Subject: Hanging pot rack for our kitchen range

Hello,

We sell kitchenware, and many of our customers have an island or a big table but too few cupboards. We would like a hanging pot rack for them, about 3,000 a year.

It hangs from one ceiling hook, already in place, bent from 6 to 8 mm rod. The lowest point should come 1.2 to 1.5 m below that hook, so that pans are in reach. Seen from above it must stay within 850 x 500 mm. One person holds it up while hooking it on, so please keep it under 4 kg. Empty, it should hang level to within 2 degrees.

Lids and light pots go on top. Pots up to 180 mm tall must stand in the middle, and nothing 40 mm or more across may drop through. At least 16 pans, ladles and cups hang below. Some hang by a hole in the handle, from 8 mm up, others by a handle up to 30 mm thick. People should be able to move the hanging places about without tools, and a hanging place must not come away when a pan is lifted off.

It carries 15 kg spread evenly, and 2 kg at any single hanging place, without bending for good. It lives in steam and cooking grease and is wiped with a damp cloth.

We want it to say "cook's kitchen" at a glance. Please build in one familiar kitchen object that does real work in the structure and isn't just stuck on.

A small workshop for metal and wood will make it. At this number it can't pay for press tools.

Kind regards,
Purchasing, kitchen range

---

**What the rack has to bear**

The payload is 150 N. With about 34 N of own weight, the top hook sees 184 N. The second case is 20 N on one utensil hook. Steam and grease call for coated steel, and the ban on press tools calls for stock sections, cut and bent on simple formers.

**A shelf that is also a hanging rail**

1. *Welded wire grid in a band frame.* A plain 1 mm sheet of 760 x 440 weighs 2.6 kg and leaves a loose hook nothing to hang on. The grid weighs about 0.6 kg, and a hook can go on nearly any cross wire. Loose cross bars fail: one 2 mm wire, fixed at both ends, would reach 20 x 436 / 8 / 0.785 = 1,390 MPa. Welded crossings share the load.

2. *Wire 2 mm, pitch 26 x 28.* The openings are 24 x 26, or 35 mm corner to corner, so a 40 mm object stays up. With sharing I estimate 230 MPa under a loaded hook, still to be tested. The same moment in 1.5 mm wire would give about 550, past the 355 MPa yield.

3. *Two 5 mm stiffeners across the shelf, at x = ±124.* Each is as stiff as (5/2)⁴ = 39 cross wires, so if all sag alike, the pair takes about 73% of an even load, 55 N each. As simple beams they reach 55 x 436 / 8 / 12.3 = 244 MPa of 355. Rods of 4 mm would reach about 340 before any thrust from the brackets.

4. *Frame of 18 x 2 flat, on edge.* A long side reaches 42 N x 96 mm / 108 mm³ = 37 MPa. Laid flat, the bar would have a ninth of that section modulus and reach about 335, over the 235 MPa of mild steel. The feet also push it inward with about 40 N. Held by stiffener and short side alone, it would see 40 x 96 x 160 / 256 / 8 = 300 MPa at the bolt hole and yield, so the cross wires' share has to be worked out before release. The frame stands 4 mm above the cross wires as a low rim.

**A rolling pin that earns its place**

5. *The pin as spreader bar.* With one ceiling hook, the chains must lean inward. Four chains from the corners would hold the shelf steadier front to back, but a rolling pin would then be idle decoration. Two chains with a spreader give it a job, and a rolling pin is already a straight round strut. The chains lean 15.7 degrees and press 92 x tan 15.7° = 26 N along it.

6. *Steel loops round the wood.* Hanging the load on screws in the pin would trust it to the grain. Instead each bracket ends in a collar of 54 x 2.5 tube, with the chain's ring welded on top, so the vertical load stays in steel. The collar sees 95 x 25.75 / π / 18.75 = 42 MPa and the ring, of 3.5 mm wire, 95 x 15.25 / π / 4.2 = 110. The 49 mm bore passes the 48 mm handle bulb and stops at the 52 mm barrel. A hidden wood screw stops the pin turning or sliding.

7. *Ogee legs of 18 x 2.5 flat, S355.* A straight leg would cut across the space for pots; the ogee bows out 59 mm from that straight line. Each foot carries 42 N. If the feet could slide inward, the neck would see 42 x 213 / 18.75 = 480 MPa. Stiffeners and cross wires hold them apart, which leaves about 58 N x 59 mm / 18.75 = 180 MPa.

8. *Bolted feet.* The collars slide on from the pin's ends and can't pass the barrel, so brackets already welded to the shelf could not take the pin. One M5 screw a foot is enough, because the pin keeps the brackets from folding.

**One hook in the ceiling**

9. *Bought welded chain, wire 3.5.* Each leg has 19 links and carries about 95 N against a working load of 50 kg. Both legs and the top hook's eye meet in a 5 mm quick link, whose 6.5 mm gate passes the chain and the hook's 5 mm rod.

10. *Top hook of 5 mm C45 rod, hardened.* The bow sees 184 x 15 / 12.3 + 9 = 234 MPa. Mild steel would be at yield with everything hanging on it. The bow is 25 mm inside, and its opening of about 15 mm passes an 8 mm ceiling hook. The eye is bent shut to under 1 mm before hardening and hangs straight in the quick link. With a gap of 4.5 mm, enough to hook in a finished chain link of 3.5 mm wire, it could come off that link whenever the chain is slack.

**Hooks that move, but not by themselves**

11. *Flat-wire hooks, 6 x 1.5.* A plain S-hook lifts off with the pan. This crook narrows to 1.9 mm and clicks over the 2 mm wire. Round 3 mm wire would be 2.4 times as stiff there. The bowl, 35.5 mm inside, takes a 30 mm handle, and the 6 mm width enters an 8 mm hole. At 20 N it sees 20 x 18.5 / 2.25 + 2 = 167 MPa of 355.

**Making it**

- Frame halves: cropped, bent at two corners, drilled in a jig. The seams lie in the short sides, so both holes of a long side are in one piece.
- Mesh: bought welded and cropped up to 1 mm under size; the halves are clamped in against it.
- Stiffeners: cut rod, welded across the long wires.
- Legs: two open bends and a jig-drilled foot. The straight neck stands square on the collar, so a plain crop fits.
- Collars: sawn tube, drilled and countersunk, tumbled to spare the handles.
- Rings: one turn of 3.5 wire, the seam closed by the weld to the collar.
- Both kinds of hook: bent on a wire former.
- Pin: ash, turned, sanded, drilled and oiled.
- The mesh and the steel pieces made here are powder coated, after any welding. Two coats take 0.16 mm, allowed for in the bores and seats.
- Bought: mesh, chain, quick link, screws, washers and lock nuts.

**Putting it together**

1. Weld the stiffeners to the mesh, close the frame round it, weld the seams and tack the wire ends.
2. Weld two legs to each collar.
3. Thread a chain's end link on each open ring, press the ring flat and weld the collar over its seam.
4. Coat, with the captive chains sleeved.
5. Slide the brackets on the pin and drive the pin screws.
6. Bolt the feet to the frame, holding the nuts with a flat spanner from below.
7. Gather the top hook's eye and both chains in the quick link, and close the sleeve.
8. Hang the rack and click on the 19 utensil hooks.

**Check against the brief**

- Plan size within 850 x 500: met, 760 x 452 over the screw heads.
- Drop of 1,200 to 1,500 mm below the ceiling hook: met, 1,306 mm.
- Mass under 4 kg: met, about 3.5 kg (2.7 steel, 0.8 ash).
- Level to 2 degrees when empty: met, about 0.2 degrees with the utensil hooks spread out; missed with all 19 on the front row, atan(0.23 x 206 / (3.1 x 210)) = 4 degrees, which the stays below must cure.
- Pots of 180 mm: met, 215 mm from the stiffeners to the barrel.
- Nothing of 40 mm drops through: met, 35 mm.
- 16 hanging places: met, 19.
- Handles up to 30 mm, holes from 8 mm: met, with a 35.5 mm bowl of 6 mm wide wire.
- Ceiling hook of 6 to 8 mm rod: met, through an opening of about 15 mm.
- A kitchen object that does real work: met, the pin takes 26 N as a strut. Whether it says "cook's kitchen" at a glance is for the buyer to judge.
- No press tools: met.
- 3,000 a year in a small workshop: not shown; the hours must be added up, with 88 wire ends to tack per rack.
- Moved without tools, stays on: to be tested; I estimate 18 N to click a hook over.
- 15 kg spread: legs, collars, rings, stiffeners, chains and top hook hold by calculation; the frame isn't yet shown to; the mesh and the welds are to be tested. I expect about 11 mm of sag.
- 2 kg on one hook: the hook holds by calculation; the grid is to be tested.
- Pots stay put on top while a 2 kg pan hangs alone on the front row: missed, the rack tips 18 degrees.
- Steam, grease and damp cloth: to be tested.

These weak spots stay open. The model doesn't have the wire-rope stays described below:

- The rack rocks on its two rings. A 1 kg pan on the front row tips it atan(206 / (3.1 x 210 + 305)) = 12 degrees and a 2 kg pan 18, and pots can then slide over the 4 mm rim. Heavy pans belong in the middle rows or in pairs front and back. Before release, each long side must also get a thin wire-rope stay, from beside one foot up through the quick link and down to beside the other, so that the rack tips only together with its chains, about atan(412 / (3.1 x 980 + 2 x 1,075)) = 4.5 degrees for the 2 kg pan. Their fastenings and the room in the quick link have to be worked out, and they will hang to the left and right of the middle pots.
- 15 kg stacked in the middle could bend the stiffeners and the long wires for good. What the middle can bear must be calculated and marked on the rack.
- Only the chain resists twisting; how far taking a pan turns the rack is still to be found.
- The mesh pitch is a special order.

design.py (build123d, millimetres) builds the pieces and their assembly, and ends with product, the parts list, where each made piece names the folder of its shop programs. Its other words: bodies: what moves as one, the first standing still; joins: how the copies of a body hold; joints: a tree, each at 0 in the pose drawn; order: each copy with the way it comes from, and how far; show: about six seconds of the product at work; stands: false if it is held, hung or bolted down; mounted: what a wall, door or bench holds; slack: loose by nature, but captive; in_place: wound, tied or threaded where it sits; carries: the load of its use; yearly: how many are made in a year; spec: the ratings, loads, sizes and flows of such a product.

FILE: design.py
"""Hanging pot rack: a wire mesh in a band frame, hung by two strap brackets from a rolling pin and two chains."""
from collections import namedtuple
from math import cos, radians, sin, sqrt

from build123d import *


# Flat bar of frame and brackets, and the room that two coats of powder take
BAR_W = 18
FRAME_T, STRAP_T = 2, 2.5
COATS = 0.16

# Frame: a front and a back half, with the seams in the middle of the short sides
FRAME_L, FRAME_W, CORNER_R = 760, 440, 35
BOLT_HOLE, BOLT_Z = 6, 8  # for M5, with room for the coat
BOLT_L, WASHER_T = 14, 1

# Mesh: welded, with the cross wires on top; the stiffeners lie between these, on the long wires
WIRE_D = 2
SET_DOWN = 0.4  # by which the wires sink into each other at a crossing
CROSS_COUNT, CROSS_PITCH = 29, 26
LONG_COUNT, LONG_PITCH = 15, 28
RIM = 4  # the frame stands so far above the cross wires
# The panel is cropped up to 1 under size and the frame's halves are clamped in against it: a tack bridges what is left
WELD_GAP = 0.1
STIFFENER_D, STIFFENER_X = 5, 124

# Brackets: two legs under a collar of tube; radii on the centre line, slopes from the vertical
BRACKET_X, PIN_RISE = 220, 259
COLLAR_D, COLLAR_BORE = 54, 49  # the bore passes over the handle's bulb
NECK_L = 6
WAIST_R, KNEE_R, NECK_SLOPE, ARM_SLOPE = 105, 77, 15, 78
SCREW_HOLE, SCREW_SINK = 4, 7  # for a countersunk wood screw 3.5
RING_D, RING_WIRE = 34, 3.5

# Rolling pin; the handle's outline as (x, radius)
PIN_L, BARREL_D, EDGE_R = 660, 52, 1
SEAT_D, ROOT_R = 48, 3
HANDLE_NECK_D = 31
HANDLE = [(258, 19.2), (296, 24), (316, 21.3), (PIN_L / 2, 8)]
PILOT_D, PILOT_DEPTH = 2.5, 19  # for the pin screws

# Welded chain, cut from the reel; outside sizes of the links, and how each link has turned about its chain, from the top down
LINK_L, LINK_W, LINK_WIRE = 49.5, 20, 3.5
LEFT_TWISTS = [0, 85, 5, -65, 30, -30, 65, -15, 90, 0, -60, 35, -25, 70, 0, -80, 20, -50, 55]
RIGHT_TWISTS = [0, 90, 0, 85, -5, 80, -10, 70, -15, 60, -20, 55, -30, 45, -40, 40, -45, 30, -60]
QUICK_L, QUICK_W, QUICK_WIRE, SLEEVE_AF, SLEEVE_L = 49, 23, 5, 8, 16  # quick link 5 mm
GATE = 6.5  # under the sleeve
LEG_Y, LEG_SEAT = 1.9, 0.6  # the two chains lie side by side, a little way up the quick link's bend
QUICK_TWIST, TOP_HOOK_TWIST = 68, -22

# Top hook, for a ceiling hook of 6 to 8 rod; radii on the centre line
ROD_D, BOW_R, EYE_R, BOW_RISE = 5, 15, 8, 78
TIP_CHAMFER = 0.5
BOW_TIP, BOW_FLARE, BOW_NECK, EYE_NECK = 16, 8, 40, 60
EYE_WRAP = 315  # bent shut before hardening, to 0.9 from the neck

# Utensil hooks of flat wire; radii on the centre line
FLAT_W, FLAT_T = 6, 1.5
CROOK_R, CROOK_LEG, SHANK_L, BOWL_R, BOWL_WRAP, BOWL_TIP = 3, 13, 70, 18.5, 175, 17
PINCH, FLARE = 11, 30  # the crook narrows to 1.9 behind a flared tip, and clicks over its wire
CROOK_MOVES = [(-1.6, 6), (0, 14)]  # that pull the crook off its wire, as (x, z)
HANG = 14  # lean at which the centre of mass lies under the wire
# Where they hang: cross wire counted from the middle, y, and the side to which the bowl opens
HOOKS = [(-12, -104, 1), (-10, 35, -1), (-9, 120, 1), (-8, -91, 1), (-4, 63, 1), (-4, -150, 1), (-3, 186, 1),
         (-2, -66, -1), (-1, -206, 1), (0, 105, -1), (0, 6, 1), (4, 132, -1), (4, -42, -1), (4, -158, -1),
         (8, -105, 1), (9, 63, -1), (11, 162, 1), (12, -18, 1), (12, -156, 1)]


def sind(angle):
    return sin(radians(angle))


def cosd(angle):
    return cos(radians(angle))


# Heights and lengths that follow; the hooks' bowls end at z = 0
CROOK_Z = BOWL_R + FLAT_T / 2 + SHANK_L * cosd(HANG) + (CROOK_R + BOWL_R) * sind(HANG)
CROSS_Z = CROOK_Z + CROOK_R - FLAT_T / 2 - WIRE_D / 2
STIFFENER_Z = CROSS_Z - WIRE_D / 2 + SET_DOWN + STIFFENER_D / 2
FRAME_Z = CROSS_Z + WIRE_D / 2 + RIM - BAR_W
MESH_L, MESH_W = FRAME_L - 2 * (FRAME_T + WELD_GAP), FRAME_W - 2 * (FRAME_T + WELD_GAP)
PIN_Z = FRAME_Z + PIN_RISE
PIN_Y = (COLLAR_BORE - SEAT_D - COATS) / 2  # the screws draw the seats against the back of the collars
FOOT_Y = FRAME_W / 2 + STRAP_T
SHOULDER_X = BRACKET_X - BAR_W / 2 - COATS
SEAT_END_X = BRACKET_X + BAR_W / 2
RING_Z = PIN_Z + COLLAR_D / 2 + RING_D / 2
LINKS = len(LEFT_TWISTS)
LINK_PITCH = LINK_L - 2 * LINK_WIRE - COATS
LEG_L = RING_D / 2 - RING_WIRE + LINKS * LINK_PITCH - QUICK_WIRE / 2
APEX_Z = RING_Z + sqrt(LEG_L**2 - BRACKET_X**2)
ROCK_Z = RING_Z + (RING_D - RING_WIRE) / 2 * (APEX_Z - RING_Z) / LEG_L
QUICK_Z = APEX_Z - LEG_SEAT + (QUICK_L - QUICK_WIRE) / 2
GATE_X, GATE_Z = (QUICK_WIRE - QUICK_W) / 2, (QUICK_L - QUICK_W - SLEEVE_L) / 2
SWING_Z = QUICK_Z + QUICK_L / 2 - QUICK_WIRE - COATS
EYE_Z = SWING_Z + EYE_R - ROD_D / 2

# A bent piece's centre line in a plane: steps are straights (length) and bends (angle, radius), + to the left
Route = namedtuple("Route", "plane start heading steps")


def centre_line(route):
    at, heading = Vector(route.start), route.heading
    with BuildLine() as line:
        for step in route.steps:
            if isinstance(step, tuple):
                angle, radius = step
                at = JernArc(at, (cosd(heading), sind(heading)), radius, angle) @ 1
                heading += angle
            else:
                at = PolarLine(at, step, heading) @ 1
    return route.plane * line.wire()


def start_plane(route):
    """Square to the stock where it starts, with x to the left of the route."""
    way = route.plane.x_dir * cosd(route.heading) + route.plane.y_dir * sind(route.heading)
    return Plane(route.plane.from_local_coords(route.start), route.plane.z_dir.cross(way), way)


def frame_half_route():
    """The front half, from the left seam to the right one."""
    end = [FRAME_W / 2 - CORNER_R, (90, CORNER_R - FRAME_T / 2)]
    return Route(Plane.XY.offset(BAR_W / 2), ((FRAME_T - FRAME_L) / 2, 0), -90, [*end, FRAME_L - 2 * CORNER_R, *end[::-1]])


def bracket_leg_route():
    """From the front foot over knee, arm and waist to the neck, which stands square on the collar, whose axis is x."""
    foot_y, neck = FOOT_Y - STRAP_T / 2, COLLAR_D / 2 + NECK_L
    arm = (foot_y - neck * sind(NECK_SLOPE) - WAIST_R * (cosd(NECK_SLOPE) - cosd(ARM_SLOPE))
           - KNEE_R * (1 - cosd(ARM_SLOPE))) / sind(ARM_SLOPE)
    foot = (PIN_RISE - neck * cosd(NECK_SLOPE) - WAIST_R * (sind(ARM_SLOPE) - sind(NECK_SLOPE))
            - arm * cosd(ARM_SLOPE) - KNEE_R * sind(ARM_SLOPE))
    steps = [foot, (-ARM_SLOPE, KNEE_R), arm, (ARM_SLOPE - NECK_SLOPE, WAIST_R), NECK_L]
    return Route(Plane.YZ, (-foot_y, -PIN_RISE), 90, steps)


def ring_route():
    """One turn, with the seam at the bottom, in the weld."""
    radius = (RING_D - RING_WIRE) / 2
    return Route(Plane.XZ, (0, -radius), 0, [(360, radius)])


def link_route(length, width, wire):
    """An upright oval."""
    radius, side = (width - wire) / 2, length - width
    return Route(Plane.XZ, (radius, 0), 90, [side / 2, (180, radius), side, (180, radius), side / 2])


def top_hook_route():
    """From the tip over the bow and down the shank into the eye, whose centre is the origin."""
    neck = BOW_R * (2 * cosd(BOW_NECK) - 1) / sind(BOW_NECK)
    shank = BOW_RISE - 2 * BOW_R * sind(BOW_NECK) - neck * cosd(BOW_NECK) - 2 * EYE_R * sind(EYE_NECK)
    tip = (BOW_R * cosd(BOW_FLARE) + BOW_TIP * sind(BOW_FLARE),
           BOW_RISE + BOW_R * sind(BOW_FLARE) - BOW_TIP * cosd(BOW_FLARE))
    steps = [BOW_TIP, (180 - BOW_FLARE + BOW_NECK, BOW_R), neck, (-BOW_NECK, BOW_R), shank,
             (-EYE_NECK, EYE_R), (EYE_WRAP, EYE_R)]
    return Route(Plane.XZ, tip, 90 + BOW_FLARE, steps)


def utensil_hook_route():
    """From the flared tip up the return leg, over the crook, whose centre is the origin, down the shank and round the bowl."""
    tip = (CROOK_LEG * sind(PINCH) - CROOK_R * (2 * cosd(PINCH) - cosd(FLARE)),
           -CROOK_LEG * cosd(PINCH) - CROOK_R * (2 * sind(PINCH) + sind(FLARE)))
    steps = [(FLARE + PINCH, CROOK_R), CROOK_LEG, (-180 - PINCH, CROOK_R), SHANK_L, (BOWL_WRAP, BOWL_R), BOWL_TIP]
    return Route(Plane.XZ, tip, 90 - FLARE, steps)


def bent_wire(diameter, route):
    with BuildPart() as wire:
        with BuildSketch(start_plane(route)):
            Circle(diameter / 2)
        sweep(path=centre_line(route))
    return wire.part


def bent_flat(thickness, width, route):
    with BuildPart() as bar:
        with BuildSketch(start_plane(route)):
            Rectangle(thickness, width)
        sweep(path=centre_line(route))
    return bar.part


def make_frame_half():
    with BuildPart() as frame:
        add(bent_flat(FRAME_T, BAR_W, frame_half_route()))
        with BuildSketch(Plane.XZ):
            with Locations((-BRACKET_X, BOLT_Z), (BRACKET_X, BOLT_Z)):
                Circle(BOLT_HOLE / 2)
        extrude(amount=FRAME_W / 2, mode=Mode.SUBTRACT)
    return frame.part


def make_mesh():
    """A panel of welded mesh, cropped to the inside of the frame; the cross wires' axes lie at z = 0."""
    with BuildPart() as mesh:
        with BuildSketch(Plane.XZ.offset(-FRAME_W / 2)):
            with GridLocations(CROSS_PITCH, 0, CROSS_COUNT, 1):
                Circle(WIRE_D / 2)
        extrude(amount=FRAME_W)
        with BuildSketch(Plane.YZ.offset(-FRAME_L / 2)):
            with Locations((0, SET_DOWN - WIRE_D)), GridLocations(LONG_PITCH, 0, LONG_COUNT, 1):
                Circle(WIRE_D / 2)
        extrude(amount=FRAME_L)
        with BuildSketch(Plane.XY.offset(-BAR_W / 2)):
            RectangleRounded(MESH_L, MESH_W, CORNER_R - FRAME_T - WELD_GAP)
        extrude(amount=BAR_W, mode=Mode.INTERSECT)
    return mesh.part


def make_stiffener():
    with BuildPart() as rod:
        with BuildSketch(Plane.XZ):
            Circle(STIFFENER_D / 2)
        extrude(amount=MESH_W / 2, both=True)
    return rod.part


def make_bracket_leg():
    with BuildPart() as leg:
        add(bent_flat(STRAP_T, BAR_W, bracket_leg_route()))
        with BuildSketch(Plane.XZ):
            with Locations((0, BOLT_Z - PIN_RISE)):
                Circle(BOLT_HOLE / 2)
        extrude(amount=FOOT_Y, mode=Mode.SUBTRACT)
    return leg.part


def make_collar():
    with BuildPart() as collar:
        with BuildSketch(Plane.YZ):
            Circle(COLLAR_D / 2)
            Circle(COLLAR_BORE / 2, mode=Mode.SUBTRACT)
        extrude(amount=BAR_W / 2, both=True)
        with Locations(Plane((0, COLLAR_D / 2, 0), z_dir=(0, 1, 0))):  # pin screw in the back
            CounterSinkHole(SCREW_HOLE / 2, SCREW_SINK / 2, COLLAR_D - COLLAR_BORE, 90)
    return collar.part


def make_ring():
    with BuildPart() as ring:
        Torus((RING_D - RING_WIRE) / 2, RING_WIRE / 2, rotation=(90, 0, 0))
    return ring.part


def handle_outline():
    """From the seat's rounded edge down its end face, and along neck and bulb, as x and radius."""
    with BuildLine() as outline:
        edge = JernArc((SEAT_END_X - EDGE_R, SEAT_D / 2), (1, 0), EDGE_R, -90)
        face = Line(edge @ 1, (SEAT_END_X, HANDLE_NECK_D / 2 + ROOT_R))
        arc = JernArc(face @ 1, (0, -1), ROOT_R, 90)
        for point in HANDLE:
            arc = TangentArc(arc @ 1, point, tangent=arc % 1)
    return outline.wire()


def make_rolling_pin():
    handle = handle_outline()
    with BuildPart() as pin:
        with BuildSketch():
            with BuildLine():
                add(handle)
                FilletPolyline((0, BARREL_D / 2), (SHOULDER_X, BARREL_D / 2), (SHOULDER_X, SEAT_D / 2), radius=EDGE_R)
                Line((SHOULDER_X, SEAT_D / 2), (SEAT_END_X - EDGE_R, SEAT_D / 2))
                Polyline(HANDLE[-1], (PIN_L / 2, 0), (0, 0), (0, BARREL_D / 2))
            make_face()
            mirror(about=Plane.YZ)
        revolve(axis=Axis.X)
        with Locations(*[Plane((x, SEAT_D / 2, 0), z_dir=(0, 1, 0)) for x in (-BRACKET_X, BRACKET_X)]):
            Hole(PILOT_D / 2, PILOT_DEPTH)
    return pin.part


def make_chain_link():
    return bent_wire(LINK_WIRE, link_route(LINK_L, LINK_W, LINK_WIRE))


def make_chain(twists):
    """A cut length, from its lowest link up."""
    with BuildPart() as chain:
        with Locations(*[Pos(Z=(i + 0.5) * LINK_PITCH) * Rot(Z=twist) for i, twist in enumerate(reversed(twists))]):
            add(make_chain_link())
    return chain.part


def make_top_hook():
    with BuildPart() as hook:
        add(bent_wire(ROD_D, top_hook_route()))
        chamfer(hook.faces().filter_by(GeomType.PLANE).edges(), TIP_CHAMFER)
    return hook.part


def make_utensil_hook():
    return bent_flat(FLAT_T, FLAT_W, utensil_hook_route())


def make_quick_link():
    with BuildPart() as link:
        add(bent_wire(QUICK_WIRE, link_route(QUICK_L, QUICK_W, QUICK_WIRE)))
        with Locations((GATE_X, 0, GATE_Z)):
            Box(SLEEVE_AF, SLEEVE_AF, GATE, mode=Mode.SUBTRACT)
    return link.part


def make_quick_link_sleeve():
    with BuildPart() as sleeve:
        with BuildSketch(Plane(origin=(GATE_X, 0, GATE_Z))):
            RegularPolygon(SLEEVE_AF / 2, 6, major_radius=False, rotation=30)
            Circle(QUICK_WIRE / 2, mode=Mode.SUBTRACT)
        extrude(amount=SLEEVE_L / 2, both=True)
    return sleeve.part


def make_foot_screw():
    """ISO 7045 M5"""
    with BuildPart() as screw:
        Cylinder(9.5 / 2, 3.7, align=(Align.CENTER, Align.CENTER, Align.MIN))
        fillet(screw.edges().sort_by(Axis.Z)[-1], 2)
        with BuildSketch(Plane.XY.offset(3.7)):
            Rectangle(4.8, 1)
            Rectangle(1, 4.8)
        extrude(amount=-2.5, mode=Mode.SUBTRACT)
        Cylinder(5 / 2, BOLT_L, align=(Align.CENTER, Align.CENTER, Align.MAX))
    return screw.part


def make_washer():
    """ISO 7089 M5"""
    with BuildPart() as washer:
        Cylinder(10 / 2, WASHER_T, align=(Align.CENTER, Align.CENTER, Align.MIN))
        Hole(5.3 / 2)
    return washer.part


def make_lock_nut():
    """ISO 7040 M5"""
    with BuildPart() as nut:
        with BuildSketch():
            RegularPolygon(8 / 2, 6, major_radius=False)
        extrude(amount=4.7)
        Cylinder(7.5 / 2, 6.2, align=(Align.CENTER, Align.CENTER, Align.MIN))
        Hole(5 / 2)
    return nut.part


def make_pin_screw():
    """Countersunk wood screw 3.5x20"""
    with BuildPart() as screw:
        with BuildSketch(Plane.XZ):
            Polygon((0, 0), (0, -20), (1.75, -15.8), (1.75, -1.75), (3.5, 0), align=None)
        revolve(axis=Axis.Z)
        with BuildSketch():
            Rectangle(3.6, 0.8)
            Rectangle(0.8, 3.6)
        extrude(amount=-1.5, mode=Mode.SUBTRACT)
    return screw.part


def chain_place(side):
    """From the inside of its ring toward the quick link."""
    ring = Vector(side * BRACKET_X, 0, RING_Z)
    way = (Vector(0, side * LEG_Y, APEX_Z) - ring).normalized()
    return Plane(ring + way * (RING_D / 2 - RING_WIRE), x_dir=Vector(0, 1, 0).cross(way), z_dir=way).location


def hook_place(wire, y, side):
    """The crook rests on top of its cross wire."""
    return Pos(wire * CROSS_PITCH, y, CROOK_Z) * Rot(Z=90 - 90 * side) * Rot(Y=HANG)


def foot_places(y, facing):
    """The four bolts' axes at a distance y from the middle, pointing out (1) or in (-1); the front pair first."""
    return [Pos(x, side * y, FRAME_Z + BOLT_Z) * Rot(X=-90 * side * facing)
            for side in (-1, 1) for x in (-BRACKET_X, BRACKET_X)]


if __name__ == "__main__":
    frame_half, stiffener, leg, collar = make_frame_half(), make_stiffener(), make_bracket_leg(), make_collar()
    ring, hook = make_ring(), make_utensil_hook()
    foot_screw, washer, lock_nut, pin_screw = make_foot_screw(), make_washer(), make_lock_nut(), make_pin_screw()
    ends, inside_y = (-BRACKET_X, BRACKET_X), FRAME_W / 2 - FRAME_T
    assembly = Compound(children=[
        *[Pos(Z=FRAME_Z) * Rot(Z=turn) * frame_half for turn in (0, 180)],  # Frame half
        Pos(Z=CROSS_Z) * make_mesh(),  # Mesh-1
        *[Pos(x, 0, STIFFENER_Z) * stiffener for x in (-STIFFENER_X, STIFFENER_X)],  # Stiffener
        *[Pos(x, 0, PIN_Z) * Rot(Z=turn) * leg for x in ends for turn in (0, 180)],  # Bracket leg
        *[Pos(x, 0, PIN_Z) * collar for x in ends],  # Collar
        *[Pos(x, 0, RING_Z) * ring for x in ends],  # Ring
        Pos(0, PIN_Y, PIN_Z) * make_rolling_pin(),  # Rolling pin-1
        *[Pos(x, COLLAR_D / 2, PIN_Z) * Rot(X=-90) * pin_screw for x in ends],  # Pin screw
        *[place * foot_screw for place in foot_places(FOOT_Y, 1)],  # Foot screw
        *[place * washer for place in foot_places(inside_y, -1)],  # Washer
        *[place * Pos(Z=WASHER_T) * lock_nut for place in foot_places(inside_y, -1)],  # Lock nut
        chain_place(-1) * make_chain(LEFT_TWISTS),  # Left chain-1
        chain_place(1) * make_chain(RIGHT_TWISTS),  # Right chain-1
        Pos(Z=QUICK_Z) * Rot(Z=QUICK_TWIST) * make_quick_link(),  # Quick link-1
        Pos(Z=QUICK_Z) * Rot(Z=QUICK_TWIST) * make_quick_link_sleeve(),  # Quick link sleeve-1
        Pos(Z=EYE_Z) * Rot(Z=TOP_HOOK_TWIST) * make_top_hook(),  # Top hook-1
        *[hook_place(*where) * hook for where in HOOKS],  # Utensil hook
    ])


def copies(name, count):
    return [f"{name}-{i + 1}" for i in range(count)]


def coated(folder, material):
    # The paint is matt black powder
    return {"folder": folder, "material": material, "finish": "black paint"}


def black_stainless(standard):
    return {"bought": standard, "material": "stainless steel 304", "finish": "blackened steel"}


def chain_length(cut):
    """Bought welded, proof tested and finished; it is sleeved while its bracket is sprayed, and bears the oven."""
    return {"bought": f"welded long-link chain, wire {LINK_WIRE}, link {LINK_L} x {LINK_W}, working load 50 kg, "
                      f"zinc plated and black e-coated, {cut}", "material": "mild steel S235", "finish": "black paint"}


def side_group(number, chain):
    """A bracket with its ring and chain: all of steel, so it is welded and coated before it meets the wood."""
    return [
        {"group": f"bracket {number}", "steps": [
            {"put": [f"Collar-{number}"]},
            *[{"put": [leg], "from": [0, 0, -1], "travel": 20} for leg in legs[2 * number - 2:2 * number]]]},
        # The ring, twisted open, is clamped in the welding jig; the chain's end link is threaded on, and the ring pressed flat.
        # It stays in the jig until the collar is welded over its seam, which shuts the chain in
        {"group": f"side {number}", "steps": [
            {"put": [f"Ring-{number}"]},
            {"put": [chain], "in_place": "threaded"},
            {"put": [f"@bracket {number}"], "from": [0, 0, -1], "travel": 20}]}]


def turned(turn, moves):
    """Moves in the plane of a hook that is turned so."""
    return [list((turn * Pos(x, 0, z)).position) for x, z in moves]


FRAME_BAR, COLLAR_TUBE, HOOK_ROD = "mild steel S235", "mild steel S235", "steel C45"
STRAP_BAR = DRAWN_WIRE = "structural steel S355"  # bright drawn
MESH_WIRE = "structural steel S355"

halves, stiffeners, legs = copies("Frame half", 2), copies("Stiffener", 2), copies("Bracket leg", 4)
grid, hooks = ["Mesh-1", *stiffeners], copies("Utensil hook", len(HOOKS))
chains, quick_link = ["Left chain-1", "Right chain-1"], ["Quick link-1", "Quick link sleeve-1"]
left, right = chains
screws, washers, nuts = copies("Foot screw", 4), copies("Washer", 4), copies("Lock nut", 4)
hook_joints = [f"hook {i + 1}" for i in range(len(HOOKS))]

product = {
    "name": "Hanging pot rack with rolling pin",
    "yearly": 3000,
    "pieces": {
        "Frame half": coated("frame_half", FRAME_BAR),
        # Bought bare, cropped to the frame's template, and coated with the frame
        "Mesh": {"bought": f"welded mesh, hard-drawn wire {WIRE_D}, pitch {CROSS_PITCH} x {LONG_PITCH}, cut to size",
                 "material": MESH_WIRE, "finish": "black paint"},
        "Stiffener": coated("stiffener", DRAWN_WIRE),
        "Bracket leg": coated("bracket_leg", STRAP_BAR),
        "Collar": coated("collar", COLLAR_TUBE),
        "Ring": coated("ring", DRAWN_WIRE),
        "Left chain": chain_length(f"{LINKS} links"),
        "Right chain": chain_length(f"{LINKS} links"),
        "Top hook": coated("top_hook", HOOK_ROD),
        "Utensil hook": coated("utensil_hook", DRAWN_WIRE),
        "Rolling pin": {"folder": "rolling_pin", "material": "ash", "finish": "teak"},  # ash under a teak-coloured oil
        "Quick link": black_stainless("quick link 5 mm, 280 kg"),
        "Quick link sleeve": black_stainless("quick link 5 mm, 280 kg"),
        "Foot screw": black_stainless(f"ISO7045 M5x{BOLT_L}"),
        "Washer": black_stainless("ISO7089 M5"),
        "Lock nut": black_stainless("ISO7040 M5"),
        "Pin screw": black_stainless("WOOD 3.5x20"),
    },
    "bodies": {
        "top hook": ["Top hook-1"],
        "chains": [*chains, *quick_link],  # every link pivots in the next; taut, they move as one
        "rack": [*halves, *grid, *legs, *copies("Collar", 2), *copies("Ring", 2), "Rolling pin-1", *copies("Pin screw", 2),
                 *screws, *washers, *nuts],
        **{joint: [name] for joint, name in zip(hook_joints, hooks)},
    },

    "joins": [
        [*halves, "weld"],  # MIG butt welds, ground flush outside; their gaps take up the mesh's width
        *[[name, half, "weld"] for name in grid for half in halves],  # TIG: a tack at each wire's end, fillets at the stiffeners
        *[[name, "Mesh-1", "weld"] for name in stiffeners],  # resistance welds at the crossings
        *[[leg, f"Collar-{i // 2 + 1}", "weld"] for i, leg in enumerate(legs)],  # MIG fillets on both faces of the neck
        ["Ring-1", "Collar-1", "weld"], ["Ring-2", "Collar-2", "weld"],  # MIG, 8 long, over the ring's seam
        *[[chain, "Quick link-1", "linked"] for chain in chains],
    ],
    # All hang free and have no stops: each swings until wire meets wire, and its weight brings it back
    "joints": [
        # The top hook also swings on the ceiling's hook, and the chains twist link by link
        {"name": "swing", "type": "ball", "on": "top hook", "moves": "chains", "at": [0, 0, SWING_Z], "axis": [0, 0, 1],
         "slack": True},
        # Both rings turn in the lowest links: a load at the front or back tips the rack, 12 degrees for 1 kg at the rim
        {"name": "rock", "type": "hinge", "on": "chains", "moves": "rack", "at": [0, 0, ROCK_Z], "axis": [1, 0, 0],
         "slack": True},
        # A utensil hook also slides along its wire, as far as the next long wire
        *[{"name": joint, "type": "hinge", "on": "rack", "moves": joint, "axis": [0, 1, 0],
           "at": [wire * CROSS_PITCH, y, CROSS_Z], "slack": True}
          for joint, (wire, y, _) in zip(hook_joints, HOOKS)],
    ],
    "order": [
        # The mesh lies on a jig plate, and the frame is closed round it
        {"put": ["Mesh-1"]},
        {"put": stiffeners, "from": [0, 0, 1], "travel": 20},
        *[{"put": [half], "from": [0, side, 0], "travel": 240} for half, side in zip(halves, (-1, 1))],
        *side_group(1, left),
        *side_group(2, right),
        {"group": "hanger", "steps": [
            {"put": ["Rolling pin-1"]},
            {"put": ["@side 1"], "from": [-1, 0, 0], "travel": 140},
            {"put": ["@side 2"], "from": [1, 0, 0], "travel": 140},
            {"put": copies("Pin screw", 2), "from": [0, 1, 0], "travel": 25}]},
        {"put": ["@hanger"], "from": [0, 0, 1], "travel": 30},
        *[{"put": names[pair], "from": [0, side * out, 0], "travel": travel}
          for pair, side in ((slice(2), -1), (slice(2, 4), 1))
          for names, out, travel in ((screws, 1, 20), (washers, -1, 12), (nuts, -1, 12))],
        {"put": ["Top hook-1"], "from": [0, 0, 1], "travel": 20},
        # Both chains and the top hook's eye pass the quick link's gate, and its sleeve is screwed shut
        {"put": quick_link, "in_place": "opened"},
        # Each utensil hook comes up through a mesh and clicks down over its wire
        *[{"put": [name for name, where in zip(hooks, HOOKS) if where[2] == side],
           "path": [*turned(Rot(Z=90 - 90 * side) * Rot(Y=HANG), CROOK_MOVES), [side * 8, 0, 0], [0, 0, -45]]}
          for side in (1, -1)],
    ],
    "show": [{"move": {"swing.lean": 4 * push, "swing.turn": 12 * push, "rock": 12 * push,
                       **{joint: 18 * push for joint in hook_joints}}, "seconds": 1.2} for push in (1, -1, 0.5, -0.25, 0)],
    "carries": [{"on": grid, "newtons": 150}, {"on": ["Utensil hook-11"], "newtons": 20}],
    "stands": False,
    "mounted": ["Top hook-1"],
    "spec": {"size": [760, 450, 1310], "grams": 3500,
             "loads": [{"on": "Utensil hook-11", "newtons": 20, "way": [0, 0, -1], "at": [0, HOOKS[10][1], FLAT_T]}]},
}
